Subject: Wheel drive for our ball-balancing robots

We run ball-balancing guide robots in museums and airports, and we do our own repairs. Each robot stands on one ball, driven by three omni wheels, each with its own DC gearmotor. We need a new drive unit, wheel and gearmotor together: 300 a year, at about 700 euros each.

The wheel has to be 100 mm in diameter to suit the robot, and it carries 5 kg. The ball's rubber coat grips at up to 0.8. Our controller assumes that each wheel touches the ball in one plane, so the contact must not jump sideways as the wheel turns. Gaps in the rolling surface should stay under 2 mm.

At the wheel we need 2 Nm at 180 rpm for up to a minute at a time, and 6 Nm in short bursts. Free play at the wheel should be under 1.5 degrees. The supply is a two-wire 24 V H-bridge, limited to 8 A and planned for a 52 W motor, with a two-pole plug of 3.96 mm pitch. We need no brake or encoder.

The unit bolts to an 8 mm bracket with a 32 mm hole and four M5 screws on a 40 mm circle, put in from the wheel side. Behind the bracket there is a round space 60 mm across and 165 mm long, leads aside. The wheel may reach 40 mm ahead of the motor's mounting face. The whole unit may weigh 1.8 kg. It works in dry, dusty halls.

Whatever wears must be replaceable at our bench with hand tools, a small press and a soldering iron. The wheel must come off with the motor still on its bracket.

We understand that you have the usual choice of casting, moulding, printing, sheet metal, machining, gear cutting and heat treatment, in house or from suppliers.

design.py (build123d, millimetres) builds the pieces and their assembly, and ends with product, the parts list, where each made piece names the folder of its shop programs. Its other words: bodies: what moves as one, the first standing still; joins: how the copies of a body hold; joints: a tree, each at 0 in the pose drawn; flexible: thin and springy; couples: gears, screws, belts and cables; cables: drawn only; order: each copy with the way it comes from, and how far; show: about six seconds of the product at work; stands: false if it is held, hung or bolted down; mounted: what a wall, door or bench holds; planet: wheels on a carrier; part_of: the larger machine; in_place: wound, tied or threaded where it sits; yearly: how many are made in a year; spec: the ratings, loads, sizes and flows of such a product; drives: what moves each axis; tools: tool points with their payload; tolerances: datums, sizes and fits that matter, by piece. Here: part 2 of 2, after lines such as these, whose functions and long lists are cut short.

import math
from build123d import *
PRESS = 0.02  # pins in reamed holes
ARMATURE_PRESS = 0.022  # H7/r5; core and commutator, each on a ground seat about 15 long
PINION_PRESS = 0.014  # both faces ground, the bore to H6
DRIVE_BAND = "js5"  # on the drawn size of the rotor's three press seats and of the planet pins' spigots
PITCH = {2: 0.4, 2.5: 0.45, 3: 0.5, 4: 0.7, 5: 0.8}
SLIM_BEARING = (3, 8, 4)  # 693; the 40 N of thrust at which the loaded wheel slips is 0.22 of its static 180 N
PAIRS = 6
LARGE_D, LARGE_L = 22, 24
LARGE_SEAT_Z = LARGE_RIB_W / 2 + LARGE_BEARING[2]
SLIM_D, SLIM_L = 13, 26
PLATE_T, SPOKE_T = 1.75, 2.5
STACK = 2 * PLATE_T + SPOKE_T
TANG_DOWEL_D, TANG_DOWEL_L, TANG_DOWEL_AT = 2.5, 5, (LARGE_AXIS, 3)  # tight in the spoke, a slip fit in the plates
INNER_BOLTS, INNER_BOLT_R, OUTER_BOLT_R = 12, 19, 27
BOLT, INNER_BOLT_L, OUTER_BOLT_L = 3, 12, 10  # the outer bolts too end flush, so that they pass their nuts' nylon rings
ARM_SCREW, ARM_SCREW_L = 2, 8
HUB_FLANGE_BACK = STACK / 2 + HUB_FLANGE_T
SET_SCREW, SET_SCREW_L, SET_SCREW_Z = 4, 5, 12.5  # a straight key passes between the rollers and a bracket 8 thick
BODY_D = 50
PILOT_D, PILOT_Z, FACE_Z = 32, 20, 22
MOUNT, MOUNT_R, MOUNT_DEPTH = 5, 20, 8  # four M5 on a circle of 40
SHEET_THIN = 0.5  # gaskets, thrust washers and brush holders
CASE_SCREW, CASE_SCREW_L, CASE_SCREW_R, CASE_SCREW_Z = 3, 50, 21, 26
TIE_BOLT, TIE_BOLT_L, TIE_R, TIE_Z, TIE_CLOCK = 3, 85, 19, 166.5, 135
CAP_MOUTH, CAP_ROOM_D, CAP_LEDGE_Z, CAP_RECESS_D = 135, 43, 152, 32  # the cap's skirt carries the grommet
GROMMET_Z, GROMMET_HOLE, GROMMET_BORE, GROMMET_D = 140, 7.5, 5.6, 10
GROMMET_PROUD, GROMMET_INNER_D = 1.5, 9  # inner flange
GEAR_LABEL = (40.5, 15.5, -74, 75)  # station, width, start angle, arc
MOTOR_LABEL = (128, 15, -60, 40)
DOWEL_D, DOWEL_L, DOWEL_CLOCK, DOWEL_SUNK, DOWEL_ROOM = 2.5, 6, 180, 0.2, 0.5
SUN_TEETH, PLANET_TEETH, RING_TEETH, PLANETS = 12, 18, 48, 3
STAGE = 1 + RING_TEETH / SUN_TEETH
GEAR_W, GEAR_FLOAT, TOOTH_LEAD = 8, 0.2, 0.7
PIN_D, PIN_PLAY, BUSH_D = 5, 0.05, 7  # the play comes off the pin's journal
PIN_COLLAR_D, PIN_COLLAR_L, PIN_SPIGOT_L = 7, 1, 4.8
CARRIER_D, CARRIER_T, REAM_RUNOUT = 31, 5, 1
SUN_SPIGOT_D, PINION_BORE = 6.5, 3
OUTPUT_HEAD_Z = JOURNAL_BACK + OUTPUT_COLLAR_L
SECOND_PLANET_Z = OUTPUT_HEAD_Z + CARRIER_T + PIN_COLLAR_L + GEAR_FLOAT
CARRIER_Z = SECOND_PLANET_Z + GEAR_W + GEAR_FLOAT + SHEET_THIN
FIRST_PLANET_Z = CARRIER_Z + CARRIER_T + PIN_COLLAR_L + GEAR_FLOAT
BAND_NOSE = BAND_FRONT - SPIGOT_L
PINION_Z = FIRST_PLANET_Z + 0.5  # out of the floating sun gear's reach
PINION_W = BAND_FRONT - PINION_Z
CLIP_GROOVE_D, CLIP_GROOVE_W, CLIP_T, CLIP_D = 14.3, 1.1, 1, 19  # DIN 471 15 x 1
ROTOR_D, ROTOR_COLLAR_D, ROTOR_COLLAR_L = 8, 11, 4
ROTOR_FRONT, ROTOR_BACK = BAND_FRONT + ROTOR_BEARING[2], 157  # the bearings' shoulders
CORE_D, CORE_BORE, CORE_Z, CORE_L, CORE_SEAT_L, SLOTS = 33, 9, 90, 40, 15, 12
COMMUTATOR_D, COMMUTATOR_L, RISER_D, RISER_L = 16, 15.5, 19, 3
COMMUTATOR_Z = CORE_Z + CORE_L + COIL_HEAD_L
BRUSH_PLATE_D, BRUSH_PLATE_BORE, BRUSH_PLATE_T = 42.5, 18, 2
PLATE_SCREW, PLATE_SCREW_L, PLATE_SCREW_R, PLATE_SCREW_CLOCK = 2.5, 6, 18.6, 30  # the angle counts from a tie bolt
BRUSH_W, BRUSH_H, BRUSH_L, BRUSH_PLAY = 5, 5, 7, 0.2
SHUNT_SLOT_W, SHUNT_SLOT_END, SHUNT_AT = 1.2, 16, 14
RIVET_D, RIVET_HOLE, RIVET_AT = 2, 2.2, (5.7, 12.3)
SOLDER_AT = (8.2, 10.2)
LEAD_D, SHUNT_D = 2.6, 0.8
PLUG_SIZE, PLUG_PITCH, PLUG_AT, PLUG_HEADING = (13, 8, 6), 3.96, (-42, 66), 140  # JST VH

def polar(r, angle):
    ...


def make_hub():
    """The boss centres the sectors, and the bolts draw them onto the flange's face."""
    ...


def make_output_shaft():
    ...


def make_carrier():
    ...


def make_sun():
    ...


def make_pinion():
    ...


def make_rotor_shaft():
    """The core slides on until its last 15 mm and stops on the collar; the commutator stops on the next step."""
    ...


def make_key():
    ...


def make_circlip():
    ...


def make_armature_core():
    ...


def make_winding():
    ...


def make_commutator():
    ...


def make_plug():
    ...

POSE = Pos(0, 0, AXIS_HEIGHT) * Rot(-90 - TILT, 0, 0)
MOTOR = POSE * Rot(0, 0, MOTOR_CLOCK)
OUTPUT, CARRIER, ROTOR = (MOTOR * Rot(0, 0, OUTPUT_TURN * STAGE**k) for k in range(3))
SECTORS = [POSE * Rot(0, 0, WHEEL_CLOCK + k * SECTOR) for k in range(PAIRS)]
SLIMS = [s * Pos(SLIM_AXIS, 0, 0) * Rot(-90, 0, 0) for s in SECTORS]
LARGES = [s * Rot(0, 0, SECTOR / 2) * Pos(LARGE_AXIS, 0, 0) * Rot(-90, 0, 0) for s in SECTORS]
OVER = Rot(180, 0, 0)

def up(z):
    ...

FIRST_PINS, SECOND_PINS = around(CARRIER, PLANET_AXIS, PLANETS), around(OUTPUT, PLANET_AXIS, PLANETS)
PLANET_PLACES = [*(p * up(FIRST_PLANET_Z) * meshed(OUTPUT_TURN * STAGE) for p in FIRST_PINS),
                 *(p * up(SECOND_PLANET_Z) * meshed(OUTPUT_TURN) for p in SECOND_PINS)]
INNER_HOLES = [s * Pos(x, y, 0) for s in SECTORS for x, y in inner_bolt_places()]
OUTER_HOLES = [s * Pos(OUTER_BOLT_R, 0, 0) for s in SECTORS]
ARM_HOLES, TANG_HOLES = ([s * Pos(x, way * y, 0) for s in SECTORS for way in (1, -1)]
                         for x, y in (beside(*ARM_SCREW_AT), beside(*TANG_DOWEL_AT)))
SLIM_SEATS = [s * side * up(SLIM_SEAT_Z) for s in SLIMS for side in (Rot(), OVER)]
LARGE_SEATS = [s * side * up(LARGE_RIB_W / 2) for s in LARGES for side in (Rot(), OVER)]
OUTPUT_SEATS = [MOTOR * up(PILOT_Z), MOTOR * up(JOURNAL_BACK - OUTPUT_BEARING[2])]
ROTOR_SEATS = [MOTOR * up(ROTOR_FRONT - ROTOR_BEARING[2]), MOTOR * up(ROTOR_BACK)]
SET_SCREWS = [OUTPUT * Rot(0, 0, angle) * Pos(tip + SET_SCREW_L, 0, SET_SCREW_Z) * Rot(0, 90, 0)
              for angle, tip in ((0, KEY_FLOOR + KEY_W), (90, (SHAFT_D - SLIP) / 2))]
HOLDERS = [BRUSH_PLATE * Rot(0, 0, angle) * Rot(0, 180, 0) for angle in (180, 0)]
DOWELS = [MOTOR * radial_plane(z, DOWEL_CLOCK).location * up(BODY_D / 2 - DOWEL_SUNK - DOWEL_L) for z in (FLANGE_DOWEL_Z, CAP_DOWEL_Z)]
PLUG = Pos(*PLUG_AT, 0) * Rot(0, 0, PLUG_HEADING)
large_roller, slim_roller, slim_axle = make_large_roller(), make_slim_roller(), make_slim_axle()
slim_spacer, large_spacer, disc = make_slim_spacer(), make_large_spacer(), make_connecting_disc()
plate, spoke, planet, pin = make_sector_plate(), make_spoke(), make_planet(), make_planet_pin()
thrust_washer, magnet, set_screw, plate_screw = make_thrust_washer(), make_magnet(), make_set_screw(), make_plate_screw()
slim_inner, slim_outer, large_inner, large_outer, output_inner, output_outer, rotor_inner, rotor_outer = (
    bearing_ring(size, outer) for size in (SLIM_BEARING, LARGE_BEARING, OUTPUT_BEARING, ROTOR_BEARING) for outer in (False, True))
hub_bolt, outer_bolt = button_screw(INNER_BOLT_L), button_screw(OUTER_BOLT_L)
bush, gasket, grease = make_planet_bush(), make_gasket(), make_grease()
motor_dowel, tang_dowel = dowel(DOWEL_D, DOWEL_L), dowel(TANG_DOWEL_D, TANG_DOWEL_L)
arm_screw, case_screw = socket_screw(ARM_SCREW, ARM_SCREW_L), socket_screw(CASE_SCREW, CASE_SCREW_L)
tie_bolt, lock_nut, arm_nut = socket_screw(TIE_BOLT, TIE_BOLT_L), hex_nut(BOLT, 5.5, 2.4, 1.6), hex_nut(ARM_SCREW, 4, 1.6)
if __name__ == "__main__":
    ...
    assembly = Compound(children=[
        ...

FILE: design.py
        *[p * rotor_outer for p in ROTOR_SEATS],  # Rotor bearing outer
        *[p * rotor_inner for p in ROTOR_SEATS],  # Rotor bearing inner
        ROTOR * make_rotor_shaft(),  # Rotor shaft-1
        ROTOR * up(CORE_Z) * make_armature_core(),  # Armature core-1
        ROTOR * up(CORE_Z) * make_winding(),  # Armature winding-1
        ROTOR * up(COMMUTATOR_Z) * make_commutator(),  # Commutator-1
        ROTOR * up(PINION_Z) * make_pinion(),  # Pinion-1
        *[MOTOR * up(z - SHEET_THIN) * thrust_washer for z in (BAND_NOSE, CARRIER_Z)],  # Thrust washer
        CARRIER * up(CARRIER_Z) * make_carrier(),  # Carrier-1
        CARRIER * up(SECOND_PLANET_Z) * make_sun(),  # Sun gear-1
        *[p * up(CARRIER_Z + CARRIER_T) * pin for p in FIRST_PINS],  # Planet pin
        *[p * up(OUTPUT_HEAD_Z + CARRIER_T) * pin for p in SECOND_PINS],  # Planet pin
        *[p * planet for p in PLANET_PLACES],  # Planet gear
        *[p * bush for p in PLANET_PLACES],  # Planet bush
        OUTPUT * make_output_shaft(),  # Output shaft-1
        *[p * output_outer for p in OUTPUT_SEATS],  # Output bearing outer
        *[p * output_inner for p in OUTPUT_SEATS],  # Output bearing inner
        OUTPUT * up(PILOT_Z - CLIP_T) * make_circlip(),  # Circlip-1
        OUTPUT * make_key(),  # Key-1
        OUTPUT * make_hub(),  # Hub-1
        *[p * set_screw for p in SET_SCREWS],  # Set screw
        *[s * up(z) * plate for s in SECTORS for z in (SPOKE_T / 2, -STACK / 2)],  # Sector plate
        *[s * up(-SPOKE_T / 2) * spoke for s in SECTORS],  # Spoke
        *[p * up(-TANG_DOWEL_L / 2) * tang_dowel for p in TANG_HOLES],  # Tang dowel
        *[p * up(HUB_FLANGE_BACK) * hub_bolt for p in INNER_HOLES],  # Hub bolt
        *[p * up(STACK / 2) * outer_bolt for p in OUTER_HOLES],  # Outer bolt
        *[p * OVER * up(STACK / 2) * Rot(0, 0, 30) * lock_nut for p in INNER_HOLES + OUTER_HOLES],  # Lock nut
        *[p * OVER * up(STACK / 2) * arm_screw for p in ARM_HOLES],  # Arm screw
        *[p * up(STACK / 2) * arm_nut for p in ARM_HOLES],  # Arm nut
        *[p * slim_roller for p in SLIMS],  # Slim roller
        *[p * slim_axle for p in SLIMS],  # Slim axle
        *[p * slim_outer for p in SLIM_SEATS],  # Slim bearing outer
        *[p * slim_inner for p in SLIM_SEATS],  # Slim bearing inner
        *[p * up(SLIM_BEARING[2]) * slim_spacer for p in SLIM_SEATS],  # Slim spacer
        *[p * large_roller for p in LARGES],  # Large roller
        *[p * disc for p in LARGES],  # Connecting disc
        *[p * large_outer for p in LARGE_SEATS],  # Large bearing outer
        *[p * large_inner for p in LARGE_SEATS],  # Large bearing inner
        *[p * up(LARGE_SEAT_Z) * large_spacer for p in LARGES],  # Large spacer
        PLUG * make_plug(),  # Plug-1
    ])


# ======== Product
def at(frame, x=0, y=0, z=0):
    return list((frame * Pos(x, y, z)).position)


def along(frame, x=0, y=0, z=1):
    return list((Vector(at(frame, x, y, z)) - frame.position).normalized())


def copies(name, *numbers):
    return [f"{name}-{n}" for n in numbers]


def each(name, count):
    return copies(name, *range(1, count + 1))


def pair(name, k):
    return copies(name, 2 * k - 1, 2 * k)


def rings(name, n):
    return [f"{name} bearing inner-{n}", f"{name} bearing outer-{n}"]


def put(names, way=None, travel=30):
    step = {"put": [names] if isinstance(names, str) else names}
    return {**step, "from": way, "travel": travel} if way else step


def hinge(name, on, frame, z=0):
    return {"name": name, "type": "hinge", "on": on, "moves": name, "at": at(frame, z=z), "axis": along(frame)}


def made(name, material, finish):
    return {name: {"folder": name.lower().replace(" ", "_"), "material": material, "finish": finish}}


def press_seats(*seats):
    """The close band on each seat, given as (diameter, station)."""
    return {"general": "ISO 2768-mK", "features": [{"at": [d / 2, 0, z], "size": DRIVE_BAND} for d, z in seats]}


def bearing(name, bought, **more):
    return {f"{name} bearing {ring}": {"bought": bought, **more} for ring in ("inner", "outer")}


REAR, FRONT = along(MOTOR), along(MOTOR, z=-1)
SIX, TRIO, ALL_PLANETS = range(1, PAIRS + 1), range(1, PLANETS + 1), range(1, 2 * PLANETS + 1)


def slim_steps(k):
    a, b = along(SLIMS[k - 1]), along(SLIMS[k - 1], z=-1)
    return {"group": f"slim {k}", "steps": [
        put(f"Slim roller-{k}"), put(rings("Slim", 2 * k - 1), a, 8), put(f"Slim axle-{k}", b, 35),
        put(rings("Slim", 2 * k), b, 10), put(f"Slim spacer-{2 * k - 1}", a, 6), put(f"Slim spacer-{2 * k}", b, 6)]}


def large_steps(k):
    a, b = along(LARGES[k - 1]), along(LARGES[k - 1], z=-1)
    return {"group": f"large {k}", "steps": [
        put(f"Large roller-{k}"), put(rings("Large", 2 * k - 1), a, 15), put(rings("Large", 2 * k), b, 15),
        put(f"Connecting disc-{k}", b, 20), put(f"Large spacer-{k}", a, 10)]}


def sector_steps(k):
    return {"group": f"sector {k}", "steps": [
        put(f"Spoke-{k}"), put(pair("Tang dowel", k), FRONT, 10), put(f"Sector plate-{2 * k - 1}", REAR, 10), put(f"@slim {k}", FRONT, 15),
        put(f"Sector plate-{2 * k}", FRONT, 12), put(pair("Arm screw", k), FRONT, 12), put(pair("Arm nut", k), REAR, 8),
        put(f"Outer bolt-{k}", REAR, 14), put(f"Lock nut-{INNER_BOLTS + k}", FRONT, 8)]}


def next_sector(k):
    """A large roller onto the tang of the sector before, and sector k into that roller."""
    return [put(f"@large {k - 1}", along(LARGES[k - 2]), 20), put(f"@sector {k}", along(LARGES[k - 2]), 20)]


def bolt_sector(k):
    return [put(pair("Hub bolt", k), REAR), put(pair("Lock nut", k), FRONT)]


def brush_steps(k):
    slide = lambda name, inward: {"put": [f"{name}-{k}"], "path": [
        [inward * v for v in along(HOLDERS[k - 1], 0, -1, 0)], [12 * v for v in FRONT]]}
    return [put(f"Brush holder-{k}", FRONT, 12), put(pair("Rivet", k), FRONT, 12), slide("Brush spring", 12), slide("Brush", 8)]


def cable(d, finish, points):
    """A cable through the points, each with the way that it heads there."""
    points = [Vector(p) for p in points]
    ways = [(b - a).normalized() for a, b in zip(points, points[1:])]
    heads = [ways[0], *((a + b).normalized() for a, b in zip(ways, ways[1:])), ways[-1]]
    return {"d": d, "finish": finish, "through": [["housing", list(p), list(h)] for p, h in zip(points, heads)]}


def lead(side, holder, inside, loop):
    """Soldered to a brush holder's flange, then through tie and grommet, along the loop, into the plug."""
    solder = at(holder, -side * SOLDER_AT[0], SOLDER_AT[1], SHEET_THIN + 0.3)
    grommet = [(x, side * LEAD_D / 2, GROMMET_Z) for x in (CAP_ROOM_D / 2 - GROMMET_PROUD, BODY_D / 2 + 0.5)]
    plug = [at(PLUG, x, -side * PLUG_PITCH / 2, PLUG_SIZE[2] / 2) for x in (-5, 3.5)]
    return [solder, *(at(MOTOR, *p) for p in inside + grommet), *loop, *plug]


def shunt(holder):
    """From the top of a brush through its holder's slot, down to the holder's flange."""
    loop = ((0, 0, -0.2), (0.2, 0, 1.6), (3, 0.3, 3.8), (6, 0.8, 1.4))
    return [*(at(holder, x, SHUNT_AT + y, BRUSH_H + z) for x, y, z in loop), at(holder, RIVET_AT[0], SHUNT_AT + 2.5, SHEET_THIN + 0.3)]


RED_INSIDE = [(13.2, 1.4, 145.4), (15.6, 1.3, 141.3)]
BLACK_INSIDE = [(2, -13.2, 144.8), (7.5, -11.4, 142.2), (11.8, -6.2, 140.8), (15.8, -2.2, 140.1)]
RED_LOOP = [(32.5, 133, 25.5), (35, 124, 31.5), (37, 112.5, 34.5), (38, 102, 31), (39, 91.5, 23), (40, 77, 13.5), (40, 59, 6.5),
            (39, 39, 2), (35, 26, 1.5), (22, 26.5, 1.5), (2, 41, 1.5), (-22, 57, 2)]
BLACK_LOOP = [(32.5, 134, 28.5), (35, 123, 35.5), (35, 105.5, 39.5), (35, 92.5, 37), (35, 78.5, 30), (35, 63.5, 21), (35, 46.5, 11.5),
              (33.5, 32, 6), (27, 21, 3.5), (13, 21, 1.5), (-5, 29, 1.5), (-25, 48, 2)]

product = {
    "name": "Single-row 100 mm omni wheel on a DC gearmotor",
    "yearly": 300,
    "part_of": "ball-balancing robot",
    "stands": False,
    "mounted": ["Front flange-1"],  # at work it is bolted to the robot's bracket by the four M5 threads
    "pieces": {
        **made("Large roller", "aluminium 7075-T6", "aluminium"),
        **made("Slim roller", "aluminium 7075-T6", "aluminium"),
        **made("Sector plate", "aluminium 7075-T6", "aluminium"),
        **made("Hub", "aluminium 7075-T6", "aluminium"),
        **made("Connecting disc", "aluminium 6061-T6", "aluminium"),
        **made("Spoke", "aluminium 7075-T6", "aluminium"),
        **made("Slim axle", "stainless steel 303", "stainless steel"),
        **made("Slim spacer", "brass C360", "brass"),
        **made("Large spacer", "brass C360", "brass"),
        **made("Output shaft", "alloy steel 42CrMo4", "blackened steel"),
        **made("Front flange", "aluminium 6061-T6", "black paint"),
        **made("Ring housing", "steel C45", "black paint"),
        **made("Carrier", "alloy steel 42CrMo4", "steel"),
        **made("Sun gear", "case-hardening steel 16MnCr5", "steel"),
        **made("Pinion", "case-hardening steel 16MnCr5", "steel"),
        **made("Planet gear", "case-hardening steel 16MnCr5", "steel"),
        **made("Planet pin", "bearing steel 100Cr6", "steel"),
        **made("Thrust washer", "spring steel", "steel"),
        **made("Gasket", "card", "dark grey card"),  # oil-proof gasket paper
        **made("Motor flange", "aluminium 6061-T6", "aluminium"),
        **made("Can", "mild steel S235", "black paint"),
        **made("Rear cap", "aluminium 6061-T6", "black paint"),
        **made("Rotor shaft", "alloy steel 42CrMo4", "steel"),
        **made("Brush plate", "phenolic laminate", "#c9b63c plastic"),
        **made("Brush holder", "brass C260", "brass"),
        **made("Brush spring", "stainless steel 304", "stainless steel"),
        **bearing("Slim", "ball bearing 693 ZZ 3 x 8 x 4", material="bearing steel 100Cr6", finish="steel", grams=0.4),
        **bearing("Large", "ball bearing 6701 ZZ 12 x 18 x 4", material="bearing steel 100Cr6", finish="steel", grams=1.5),
        **bearing("Output", "BEARING 6902"),
        **bearing("Rotor", "BEARING 626"),
        "Hub bolt": {"bought": f"ISO7380 M{BOLT}x{INNER_BOLT_L}", "finish": "zinc steel"},
        "Outer bolt": {"bought": f"ISO7380 M{BOLT}x{OUTER_BOLT_L}", "finish": "zinc steel"},
        "Lock nut": {"bought": f"ISO10511 M{BOLT}", "finish": "zinc steel"},
        "Arm screw": {"bought": f"ISO4762 M{ARM_SCREW}x{ARM_SCREW_L}", "finish": "zinc steel"},
        "Arm nut": {"bought": f"ISO4032 M{ARM_SCREW}", "finish": "zinc steel"},
        "Set screw": {"bought": f"ISO4026 M{SET_SCREW}x{SET_SCREW_L}"},
        "Case screw": {"bought": f"ISO4762 M{CASE_SCREW}x{CASE_SCREW_L}"},
        "Tie bolt": {"bought": "motor tie bolt M3 x 85 with socket head", "material": "steel", "finish": "blackened steel", "grams": 5.2,
                     "threads": [{"male": True, "d": TIE_BOLT, "pitch": PITCH[TIE_BOLT], "from": [0, 0, 18 - TIE_BOLT_L], "to": [0, 0, -TIE_BOLT_L]}]},
        "Plate screw": {"bought": f"ISO7045 M{PLATE_SCREW}x{PLATE_SCREW_L}"},
        "Can dowel": {"bought": f"ISO2338 {DOWEL_D}x{DOWEL_L}"},
        "Magnet pin": {"bought": f"ISO2338 {DOWEL_D}x{DOWEL_L}"},
        "Tang dowel": {"bought": f"ISO2338 {TANG_DOWEL_D}x{TANG_DOWEL_L}"},
        "Grease": {"bought": "lithium EP gear grease NLGI 2, 1.5 g a stage", "material": "grease", "finish": "#c8a23c plastic", "grams": 1.5},
        "Rivet": {"bought": f"RIVET {RIVET_D}x{SHEET_THIN + BRUSH_PLATE_T}", "finish": "brass"},
        "Planet bush": {"bought": "oil-filled sintered bronze bush 5 x 7 x 8", "material": "sintered bronze", "finish": "bronze", "grams": 1},
        "Key": {"bought": "parallel key DIN 6885 A 4 x 4 x 12", "material": "steel C45", "finish": "steel", "grams": 1.4},
        "Circlip": {"bought": "circlip DIN 471 15 x 1", "material": "spring steel", "finish": "blackened steel", "grams": 0.7, "flexible": True},
        "Wave washer": {"bought": "wave spring washer for a 626 bearing, 14 N", "material": "spring steel", "finish": "steel", "grams": 0.13, "flexible": True},
        "Armature core": {"bought": "DC motor lamination stack 33 x 9 x 40, 12 insulated slots, bore H7", "material": "electrical steel M400-50A",
                          "finish": "steel", "grams": 152},
        "Armature winding": {"bought": "enamelled copper wire 0.53, class F, 12 coils of 20 turns for 24 V", "material": "copper",
                             "finish": "copper", "grams": 78},
        "Commutator": {"bought": "moulded commutator 16 x 8 x 15.5, 12 bars, bore H7", "material": "copper", "finish": "copper", "grams": 14},
        "Magnet": {"bought": "ferrite arc magnet 42 x 34 x 44, 120 degrees", "material": "ferrite", "finish": "dark grey", "grams": 34},
        "Brush": {"bought": "carbon brush 5 x 5 x 7 with copper shunt and hold-back hole, 8 A", "material": "copper graphite",
                  "finish": "dark grey", "grams": 0.6},
        "Grommet": {"bought": "rubber grommet for a 7.5 hole in a 3.5 mm wall", "material": "rubber", "finish": "black rubber", "grams": 0.3},
        "Cable tie": {"bought": "cable tie 1.8 wide, 80 N, heat-stabilised", "material": "PA6", "finish": "black plastic", "grams": 0.1, "flexible": True},
        "Gear label": {"bought": "self-adhesive rating label 33 x 15.5", "material": "PET", "finish": "white plastic", "grams": 0.1, "flexible": True},
        "Motor label": {"bought": "self-adhesive rating label 17.5 x 15", "material": "PET", "finish": "white plastic", "grams": 0.1, "flexible": True},
        "Plug": {"bought": "keyed plug JST VHR-2N, 2 poles, 10 A", "material": "PA6", "finish": "white plastic", "grams": 1},
    },
    "bodies": {
        "housing": ["Motor flange-1"],
        "wheel": ["Output shaft-1", "Hub-1", "Key-1", "Circlip-1", *copies("Planet pin", 4, 5, 6),
                  *(c for name in ("Set screw", "Output bearing inner") for c in each(name, 2)),
                  *(c for name in ("Spoke", "Outer bolt", "Slim axle", "Connecting disc", "Large spacer") for c in each(name, PAIRS)),
                  *(c for name in ("Sector plate", "Tang dowel", "Arm screw", "Arm nut", "Slim spacer", "Slim bearing inner", "Large bearing inner")
                    for c in each(name, 2 * PAIRS)),
                  *each("Hub bolt", INNER_BOLTS), *each("Lock nut", INNER_BOLTS + PAIRS)],
        "carrier": ["Carrier-1", "Sun gear-1", "Thrust washer-2", *each("Planet pin", PLANETS)],
        "rotor": ["Rotor shaft-1", "Armature core-1", "Armature winding-1", "Commutator-1", "Pinion-1", *each("Rotor bearing inner", 2)],
        **{f"planet {k}": [f"Planet gear-{k}", f"Planet bush-{k}"] for k in ALL_PLANETS},
        **{f"large roller {k}": [f"Large roller-{k}", *pair("Large bearing outer", k)] for k in SIX},
        **{f"slim roller {k}": [f"Slim roller-{k}", *pair("Slim bearing outer", k)] for k in SIX},
    },
    # Every thread but those of the wheel's M3 bolts, which their nuts' nylon rings lock, takes medium thread locker;
    # the joins list no such bond
    "joins": [
        *([c, f"{size} roller-{k}", "press"] for size in ("Large", "Slim") for k in SIX for c in pair(f"{size} bearing outer", k)),
        *([c, "Output shaft-1", "press"] for c in each("Output bearing inner", 2) + copies("Planet pin", 4, 5, 6)),
        *([c, "Carrier-1", "press"] for c in ["Sun gear-1", *each("Planet pin", PLANETS)]),
        *([c, "Rotor shaft-1", "press"] for c in ("Pinion-1", "Armature core-1", "Commutator-1")),  # the pinion shuts the front bearing in on its k5 seat
        *([f"Planet bush-{k}", f"Planet gear-{k}", "press"] for k in ALL_PLANETS),
        *([c, "Can-1", "glue"] for c in ("Magnet-1", "Magnet-2", "Motor label-1")),
        *([c, f"Spoke-{k}", "press"] for k in SIX for c in pair("Tang dowel", k)),
        *([c, "Motor flange-1", "press"] for c in ["Can dowel-1", *each("Magnet pin", 4)]),
        ["Armature winding-1", "Armature core-1", "tie"], ["Armature winding-1", "Commutator-1", "solder"],
        ["Can dowel-2", "Can-1", "press"], ["Gear label-1", "Ring housing-1", "glue"],
        ["Grommet-1", "Rear cap-1", "snap"], ["Circlip-1", "Output shaft-1", "snap"],
    ],
    "tolerances": {
        "Rotor shaft": press_seats((PINION_BORE + PINION_PRESS, PINION_Z + PINION_W / 2), (CORE_BORE + ARMATURE_PRESS, CORE_Z + CORE_SEAT_L / 2),
                                   (ROTOR_D + ARMATURE_PRESS, COMMUTATOR_Z + COMMUTATOR_L / 2)),
        "Planet pin": press_seats((PIN_D + PRESS, -PIN_SPIGOT_L / 2)),
    },
    "joints": [
        hinge("wheel", "housing", MOTOR, FACE_Z),
        hinge("carrier", "housing", MOTOR, CARRIER_Z),
        hinge("rotor", "housing", MOTOR, ROTOR_FRONT),
        *(hinge(f"planet {k}", "carrier", FIRST_PINS[k - 1], FIRST_PLANET_Z + GEAR_W / 2) for k in TRIO),
        *(hinge(f"planet {PLANETS + k}", "wheel", SECOND_PINS[k - 1], SECOND_PLANET_Z + GEAR_W / 2) for k in TRIO),
        *(hinge(f"large roller {k}", "wheel", LARGES[k - 1]) for k in SIX),
        *(hinge(f"slim roller {k}", "wheel", SLIMS[k - 1]) for k in SIX),
    ],
    "couples": [
        *({"follows": f"planet {PLANETS + k}", "drive": "wheel", "ratio": -RING_TEETH / PLANET_TEETH,
           "between": [f"Planet gear-{PLANETS + k}", "Ring housing-1"], "planet": True} for k in TRIO),
        {"follows": "carrier", "drive": "wheel", "ratio": STAGE, "between": ["Sun gear-1", f"Planet gear-{PLANETS + 1}"], "planet": True},
        *({"follows": f"planet {k}", "drive": "carrier", "ratio": -RING_TEETH / PLANET_TEETH,
           "between": [f"Planet gear-{k}", "Ring housing-1"], "planet": True} for k in TRIO),
        {"follows": "rotor", "drive": "carrier", "ratio": STAGE, "between": ["Pinion-1", "Planet gear-1"], "planet": True},
    ],
    # With greased teeth and plain bushes, 0.11 Nm x 25 x 0.8 = 2.2 Nm at 4500 / 25 = 180 rpm; 8 A gives 6.4 Nm.
    # Under its 5 kg the wheel slips on the ball at 0.8 x 49 N x 0.05 m = 2 Nm.
    "drives": [{"joint": "wheel", "by": ["Magnet-1", "Armature core-1"], "rated": 2, "peak": 6, "speed": 1080, "brake": False}],
    "tools": [{"on": "Hub-1", "at": at(POSE), "payload_kg": 5}],
    # Supply: one rail of 24 V from the robot's H-bridge, 2.9 A rated, limited to 8 A; its fuse and stop switch lie ahead of the plug.
    # Motor: plug pole 1, red lead 0.75 mm2, holder 1, shunt, brush 1, commutator and winding, brush 2, shunt, holder 2,
    # black lead, plug pole 2.
    # The unit has no brake, encoder, sensor or fan.
    "cables": [cable(LEAD_D, "red plastic", lead(1, HOLDERS[0], RED_INSIDE, RED_LOOP)),
               cable(LEAD_D, "black plastic", lead(-1, HOLDERS[1], BLACK_INSIDE, BLACK_LOOP)),
               *(cable(SHUNT_D, "copper", shunt(p)) for p in HOLDERS)],
    "order": [
        # The bare core and the commutator are pressed home one after the other, with 8 kN at most. Once wound, the armature is varnished,
        # skimmed on the commutator and balanced to G6.3 on its journals; the steps don't list this
        {"group": "armature", "steps": [
            put("Rotor shaft-1"), put("Armature core-1", REAR, 80), put("Commutator-1", REAR),
            {"put": ["Armature winding-1"], "in_place": "wound"}, put(rings("Rotor", 1), FRONT), put("Pinion-1", FRONT)]},
        # The leads are soldered to the holders here, in the open.
        {"group": "brush gear", "steps": [put("Brush plate-1"), *brush_steps(1), *brush_steps(2)]},
        # The end shield is wired complete, and each brush is pushed back and pinned from the rear face.
        {"group": "end shield", "steps": [
            put("Rear cap-1"), put("Wave washer-1", FRONT), put(rings("Rotor", 2), FRONT), put("@brush gear", FRONT),
            put(each("Plate screw", 2), FRONT), put("Grommet-1", along(MOTOR, 1, 0, 0), 10), put("Cable tie-1", FRONT)]},
        # The magnets are bonded dead and magnetised in the shut motor; then the two hold-back pins are drawn out.
        {"group": "motor", "steps": [
            put("Motor flange-1"), put("Can dowel-1", along(DOWELS[0]), 10), put(each("Magnet pin", 4), REAR, 10), put("Can-1", REAR),
            put(each("Magnet", 2), REAR, 65), put("Can dowel-2", along(DOWELS[1]), 10), put("@armature", REAR, 95),
            put("@end shield", REAR, 35), put(each("Tie bolt", 2), REAR, 100),
            put("Motor label-1", along(MOTOR, *polar(1, MOTOR_LABEL[2] + MOTOR_LABEL[3] / 2), 0), 10)]},
        # Each bush is pressed in flush on a shouldered mandrel of 5 m5, which sizes its bore.
        *({"group": f"planet {k}", "steps": [put(f"Planet gear-{k}"), put(f"Planet bush-{k}", REAR, 12)]} for k in ALL_PLANETS),
        {"group": "first carrier", "steps": [put("Carrier-1"), put("Sun gear-1", FRONT), put(each("Planet pin", PLANETS), REAR)]},
        {"group": "output", "steps": [put("Output shaft-1"), put(copies("Planet pin", 4, 5, 6), REAR)]},
        # The gearhead is filled from the rear, a stage at a time: grease from a nozzle, each planet onto its standing pin, then the sun.
        {"group": "gear head", "steps": [
            put("Front flange-1"), put(rings("Output", 2), REAR), put("@output", REAR, 45), put(rings("Output", 1), FRONT),
            put("Circlip-1", FRONT), put("Gasket-2", REAR), put("Ring housing-1", REAR),
            put("Grease-2", REAR, 35), *(put(f"@planet {PLANETS + k}", REAR) for k in TRIO),
            put("Thrust washer-2", REAR), put("@first carrier", REAR),
            put("Grease-1", REAR), *(put(f"@planet {k}", REAR) for k in TRIO),
            put("Thrust washer-1", REAR), put("Gasket-1", REAR)]},
        *(steps(k) for steps in (slim_steps, large_steps, sector_steps) for k in SIX),
        # Three sectors are bolted to the hub one by one. The other three lie flat in a chain and are pushed home by the middle one,
        # which presses their joints shut; the two large rollers that they enter are parallel.
        {"group": "half rim", "steps": [put("@sector 4"), *next_sector(5), *next_sector(6)]},
        {"group": "omni wheel", "steps": [
            put("Hub-1"), put("@sector 1", FRONT, 15), *bolt_sector(1), *next_sector(2), *bolt_sector(2), *next_sector(3), *bolt_sector(3),
            put("@large 3", along(LARGES[2]), 20), put("@large 6", along(LARGES[2]), 20), put("@half rim", along(LARGES[2]), 45),
            *bolt_sector(4), *bolt_sector(5), *bolt_sector(6)]},
        put("@gear head"), put("@motor", REAR), put(each("Case screw", 4), FRONT, 60),
        put("Key-1", along(OUTPUT, 1, 0, 0), 10), put("@omni wheel", FRONT),
        *(put(f"Set screw-{k}", along(SET_SCREWS[k - 1]), 10) for k in (1, 2)),
        put("Gear label-1", along(MOTOR, *polar(1, GEAR_LABEL[2] + GEAR_LABEL[3] / 2), 0), 10),
        put("Plug-1", [0, 0, 1], 10),  # pushed onto the leads' crimped contacts
    ],
    "show": [
        {"move": {"wheel": 360}, "seconds": 2.5},
        {"move": {**{f"large roller {k}": 360 for k in SIX}, **{f"slim roller {k}": 600 for k in SIX}}, "seconds": 1.5},
        {"move": {"wheel": 0, **{f"{size} roller {k}": 0 for size in ("large", "slim") for k in SIX}}, "seconds": 2.5},
    ],
    "spec": {"grams": 1450, "volts": 24, "watts": 52, "mates": [["Front flange-1", f"PCD {2 * MOUNT_R}"]],
             "loads": [{"on": "Large roller-3", "newtons": 49, "way": along(LARGES[2], -1, 0, 0), "at": at(LARGES[2], LARGE_D / 2)},
                       {"on": "Slim roller-4", "newtons": 49, "way": along(SLIMS[3], -1, 0, 0), "at": at(SLIMS[3], SLIM_D / 2)},
                       {"joint": "wheel", "newton_metres": 6}]},
}
